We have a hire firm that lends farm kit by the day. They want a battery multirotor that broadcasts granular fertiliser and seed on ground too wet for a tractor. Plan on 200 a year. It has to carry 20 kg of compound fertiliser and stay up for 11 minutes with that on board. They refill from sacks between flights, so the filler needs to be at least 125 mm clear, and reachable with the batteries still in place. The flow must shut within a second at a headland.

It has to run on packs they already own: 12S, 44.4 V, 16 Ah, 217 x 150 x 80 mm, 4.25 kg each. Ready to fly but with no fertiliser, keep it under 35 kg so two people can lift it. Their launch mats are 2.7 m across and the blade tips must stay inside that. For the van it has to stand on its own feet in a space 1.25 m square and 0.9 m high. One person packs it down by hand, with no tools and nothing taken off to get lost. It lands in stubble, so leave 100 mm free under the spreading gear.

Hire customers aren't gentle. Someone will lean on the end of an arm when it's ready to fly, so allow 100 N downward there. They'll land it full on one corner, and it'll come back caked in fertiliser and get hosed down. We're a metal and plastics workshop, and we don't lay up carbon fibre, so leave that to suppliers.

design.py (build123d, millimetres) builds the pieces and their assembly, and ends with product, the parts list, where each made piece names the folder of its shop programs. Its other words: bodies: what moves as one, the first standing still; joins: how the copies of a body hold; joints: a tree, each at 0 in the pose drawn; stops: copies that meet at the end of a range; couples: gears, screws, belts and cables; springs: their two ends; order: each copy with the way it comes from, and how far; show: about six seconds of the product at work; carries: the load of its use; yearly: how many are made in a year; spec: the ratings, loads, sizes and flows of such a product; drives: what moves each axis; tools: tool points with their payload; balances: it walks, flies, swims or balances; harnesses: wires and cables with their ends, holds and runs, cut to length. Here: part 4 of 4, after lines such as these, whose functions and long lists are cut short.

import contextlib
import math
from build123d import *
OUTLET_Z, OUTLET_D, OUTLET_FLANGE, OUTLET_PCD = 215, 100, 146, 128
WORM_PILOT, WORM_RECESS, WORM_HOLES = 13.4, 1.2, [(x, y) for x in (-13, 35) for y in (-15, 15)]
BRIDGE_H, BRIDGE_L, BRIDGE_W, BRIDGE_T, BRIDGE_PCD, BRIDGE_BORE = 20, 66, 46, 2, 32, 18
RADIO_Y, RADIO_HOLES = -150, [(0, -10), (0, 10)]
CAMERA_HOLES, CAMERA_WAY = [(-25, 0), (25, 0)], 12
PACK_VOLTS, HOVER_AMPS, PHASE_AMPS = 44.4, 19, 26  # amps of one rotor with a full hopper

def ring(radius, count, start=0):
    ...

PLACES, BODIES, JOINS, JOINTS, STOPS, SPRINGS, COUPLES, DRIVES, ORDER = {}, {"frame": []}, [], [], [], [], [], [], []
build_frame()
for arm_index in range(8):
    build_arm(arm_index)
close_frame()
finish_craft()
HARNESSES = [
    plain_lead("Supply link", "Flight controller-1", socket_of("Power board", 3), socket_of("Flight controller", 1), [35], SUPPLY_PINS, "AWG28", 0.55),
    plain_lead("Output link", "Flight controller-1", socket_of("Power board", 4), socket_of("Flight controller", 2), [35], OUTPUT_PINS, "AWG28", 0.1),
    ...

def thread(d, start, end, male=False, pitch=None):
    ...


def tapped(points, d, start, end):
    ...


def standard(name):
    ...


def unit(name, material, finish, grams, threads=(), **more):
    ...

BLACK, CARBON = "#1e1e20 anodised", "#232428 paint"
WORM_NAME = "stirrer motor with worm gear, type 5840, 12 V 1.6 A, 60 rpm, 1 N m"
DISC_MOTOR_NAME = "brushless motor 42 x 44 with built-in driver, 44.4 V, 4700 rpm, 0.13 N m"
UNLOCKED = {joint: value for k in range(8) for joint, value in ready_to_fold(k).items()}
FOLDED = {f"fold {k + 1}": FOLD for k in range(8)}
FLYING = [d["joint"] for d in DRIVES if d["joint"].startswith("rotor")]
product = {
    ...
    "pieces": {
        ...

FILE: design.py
        "Stirrer motor": unit(WORM_NAME, "zinc alloy", "zinc alloy", 390, tapped(WORM_HOLES, 4, 0, -8)),
        "Stirrer motor shaft": unit(WORM_NAME, "steel", "steel", 18.7),
        "Disc motor": unit(DISC_MOTOR_NAME, "steel", "black paint", 290, tapped(ring(BRIDGE_PCD / 2, 4, 45), 3, 0, 6)),
        "Disc motor shaft": unit(DISC_MOTOR_NAME, "steel", "steel", 9),
        "Disc pulley": unit("timing pulley GT2, 60 teeth, 6 mm belt, bore 8", "aluminium 6061", "aluminium", 31.5, [thread(4, (4, 0, 3.5), (10, 0, 3.5))]),
        "Motor pulley": unit("timing pulley GT2, 16 teeth, 6 mm belt, bore 5", "aluminium 6061", "aluminium", 3.3, [thread(3, (2.5, 0, 3), (6.5, 0, 3))]),
        "Timing belt": unit("timing belt round-tooth 2 mm, 6 wide, endless, 280 long, 140 teeth", "rubber", "black rubber", 2.1, flexible=True),
        "Battery pack": unit("hard-cased lithium battery pack 12S 44.4 V 16 Ah 20C, with protection board, fuse and thermistor", "lithium cells in aluminium", "#1c1c1e paint", 4250),
        "Battery strap": unit("hook-and-loop strap 50 x 520", "fabric", "#55585e fabric", 16, flexible=True),
        "Satellite puck": unit("satellite receiver with compass, 68 mm puck, 5 V", "ASA", "white plastic", 45),
        "Status lamp": unit("domed LED status lamp 16 mm, 5 V", "pc", "#cfe0ff plastic", 7, [thread(16, (0, 0, 0), (0, 0, -18), True, 1)]),
        "Lamp nut": unit("panel nut M16x1", "brass, nickel-plated", "nickel", 2.4, [thread(16, (0, 0, 0), (0, 0, 2.5), False, 1)]),
        "Hanging aerial": unit("900 MHz dipole aerial, bulkhead elbow with coax lead", "ABS", "black plastic", 18, [thread(6, (0, 0, 0), (0, 0, -7), True, 0.75)]),
        "Stub aerial": unit("2.4 GHz stub aerial, bulkhead elbow with coax lead", "ABS", "black plastic", 11, [thread(6, (0, 0, 0), (0, 0, -7), True, 0.75)]),
        "Radio": unit("control, telemetry and video radio, 5 V 3 W", "aluminium", BLACK, 65, tapped(RADIO_HOLES, 3, 0, 6)),
        "Camera": unit("720p camera with two lamps, 5 V 3 W", "aluminium", "#77797c paint", 55, tapped(CAMERA_HOLES, 3, 0, 7)),
        "Fork screw": standard("ISO7380 M4x10"),
        "Short screw": standard("ISO7380 M3x6"),
        "Plate screw": standard("ISO7380 M3x8"),
        "Tray screw": standard("ISO7380 M3x14"),
        "Stay screw": standard("ISO7380 M5x16"),
        "Ear screw": standard("ISO4762 M3x16"),
        "Motor screw": standard("ISO7380 M4x8"),
        "Pinch screw": standard("ISO4762 M4x22"),
        "Key screw": standard("ISO7380 M4x5"),
        "Tee bolt": standard("ISO7380 M3x35"),
        "Leg bolt": standard("ISO7380 M3x30"),
        "Leg screw": standard("ISO4762 M6x65"),
        "Throat screw": standard("ISO4762 M4x22"),
        "Sunk screw": standard("ISO10642 M4x10"),
        "Clamp screw": standard("ISO4762 M3x20"),
        "Foot screw": standard("TAPPING 3.5x13"),
        "Shroud screw": standard("ISO7380 M4x14"),
        "Panel screw": standard("ISO7380 M3x5"),
        "Mast stud": standard("ISO4026 M4x16"),
        "Hub set screw": standard("ISO4026 M4x5"),
        "Disc set screw": standard("ISO4026 M3x8"),
        "Pulley set screw": standard("ISO4026 M3x4"),
        "Locknut": standard("ISO10511 M3"),
        "Aerial nut": standard("ISO4035 M6x0.75"),
        "Leg washer": standard("ISO7089 M6"),
        "Latch pin": standard("ISO2338 3x20"),
        "Pivot clip": standard("DIN6799 5"),
        "Motor bearing outer ring": standard("BEARING 6901-2RS C3"),
        "Motor bearing inner ring": standard("BEARING 6901-2RS C3"),
        "Disc bearing outer ring": standard("BEARING 608-2RS"),
        "Disc bearing inner ring": standard("BEARING 608-2RS"),
    },
    "bodies": BODIES,
    "joins": JOINS,
    "joints": sorted(JOINTS, key=lambda joint: joint["on"] != "frame"),
    "stops": STOPS,
    "springs": SPRINGS,
    "couples": COUPLES,
    "drives": DRIVES,
    "tools": [{"on": "Hopper-1", "at": [0, 0, OUTLET_Z + 125], "payload_kg": 20}],
    "carries": [{"on": ["Hopper-1"], "newtons": 196}],
    "balances": True,
    "harnesses": HARNESSES,
    "order": ORDER,
    "show": [
        {"move": UNLOCKED, "seconds": 0.6},
        {"move": FOLDED, "seconds": 0.9},
        {"move": dict.fromkeys(FOLDED, 0), "seconds": 0.8},
        {"move": {joint: 0 for joint in UNLOCKED if joint not in FLYING}, "seconds": 0.4},
        {"move": {rotor: 720 for rotor in FLYING}, "seconds": 1.2},
        {"move": {**{rotor: 2160 for rotor in FLYING}, "disc": 720, "stirrer": 180, "gate": 90}, "seconds": 1.5, "steady": True},
        {"move": {**{rotor: 3600 for rotor in FLYING}, "disc": 1440, "stirrer": 360, "gate": 0}, "seconds": 1.5, "steady": True},
    ],
    # A rotor lifts 62 N at 3,020 rpm and 2.25 N m, which carries the full craft; 74 N at its rated 2.7 N m, and 110 N at its peak of 4 N m.
    "spec": {
        "grams": 28000, "volts": PACK_VOLTS, "watts": 6750, "run_hours": 0.19,
        "loads": [{"on": "Motor base-1", "newtons": 110, "way": [0, 0, 1]}, {"on": "Motor base-1", "newtons": 100, "way": [0, 0, -1]}],
    },
}
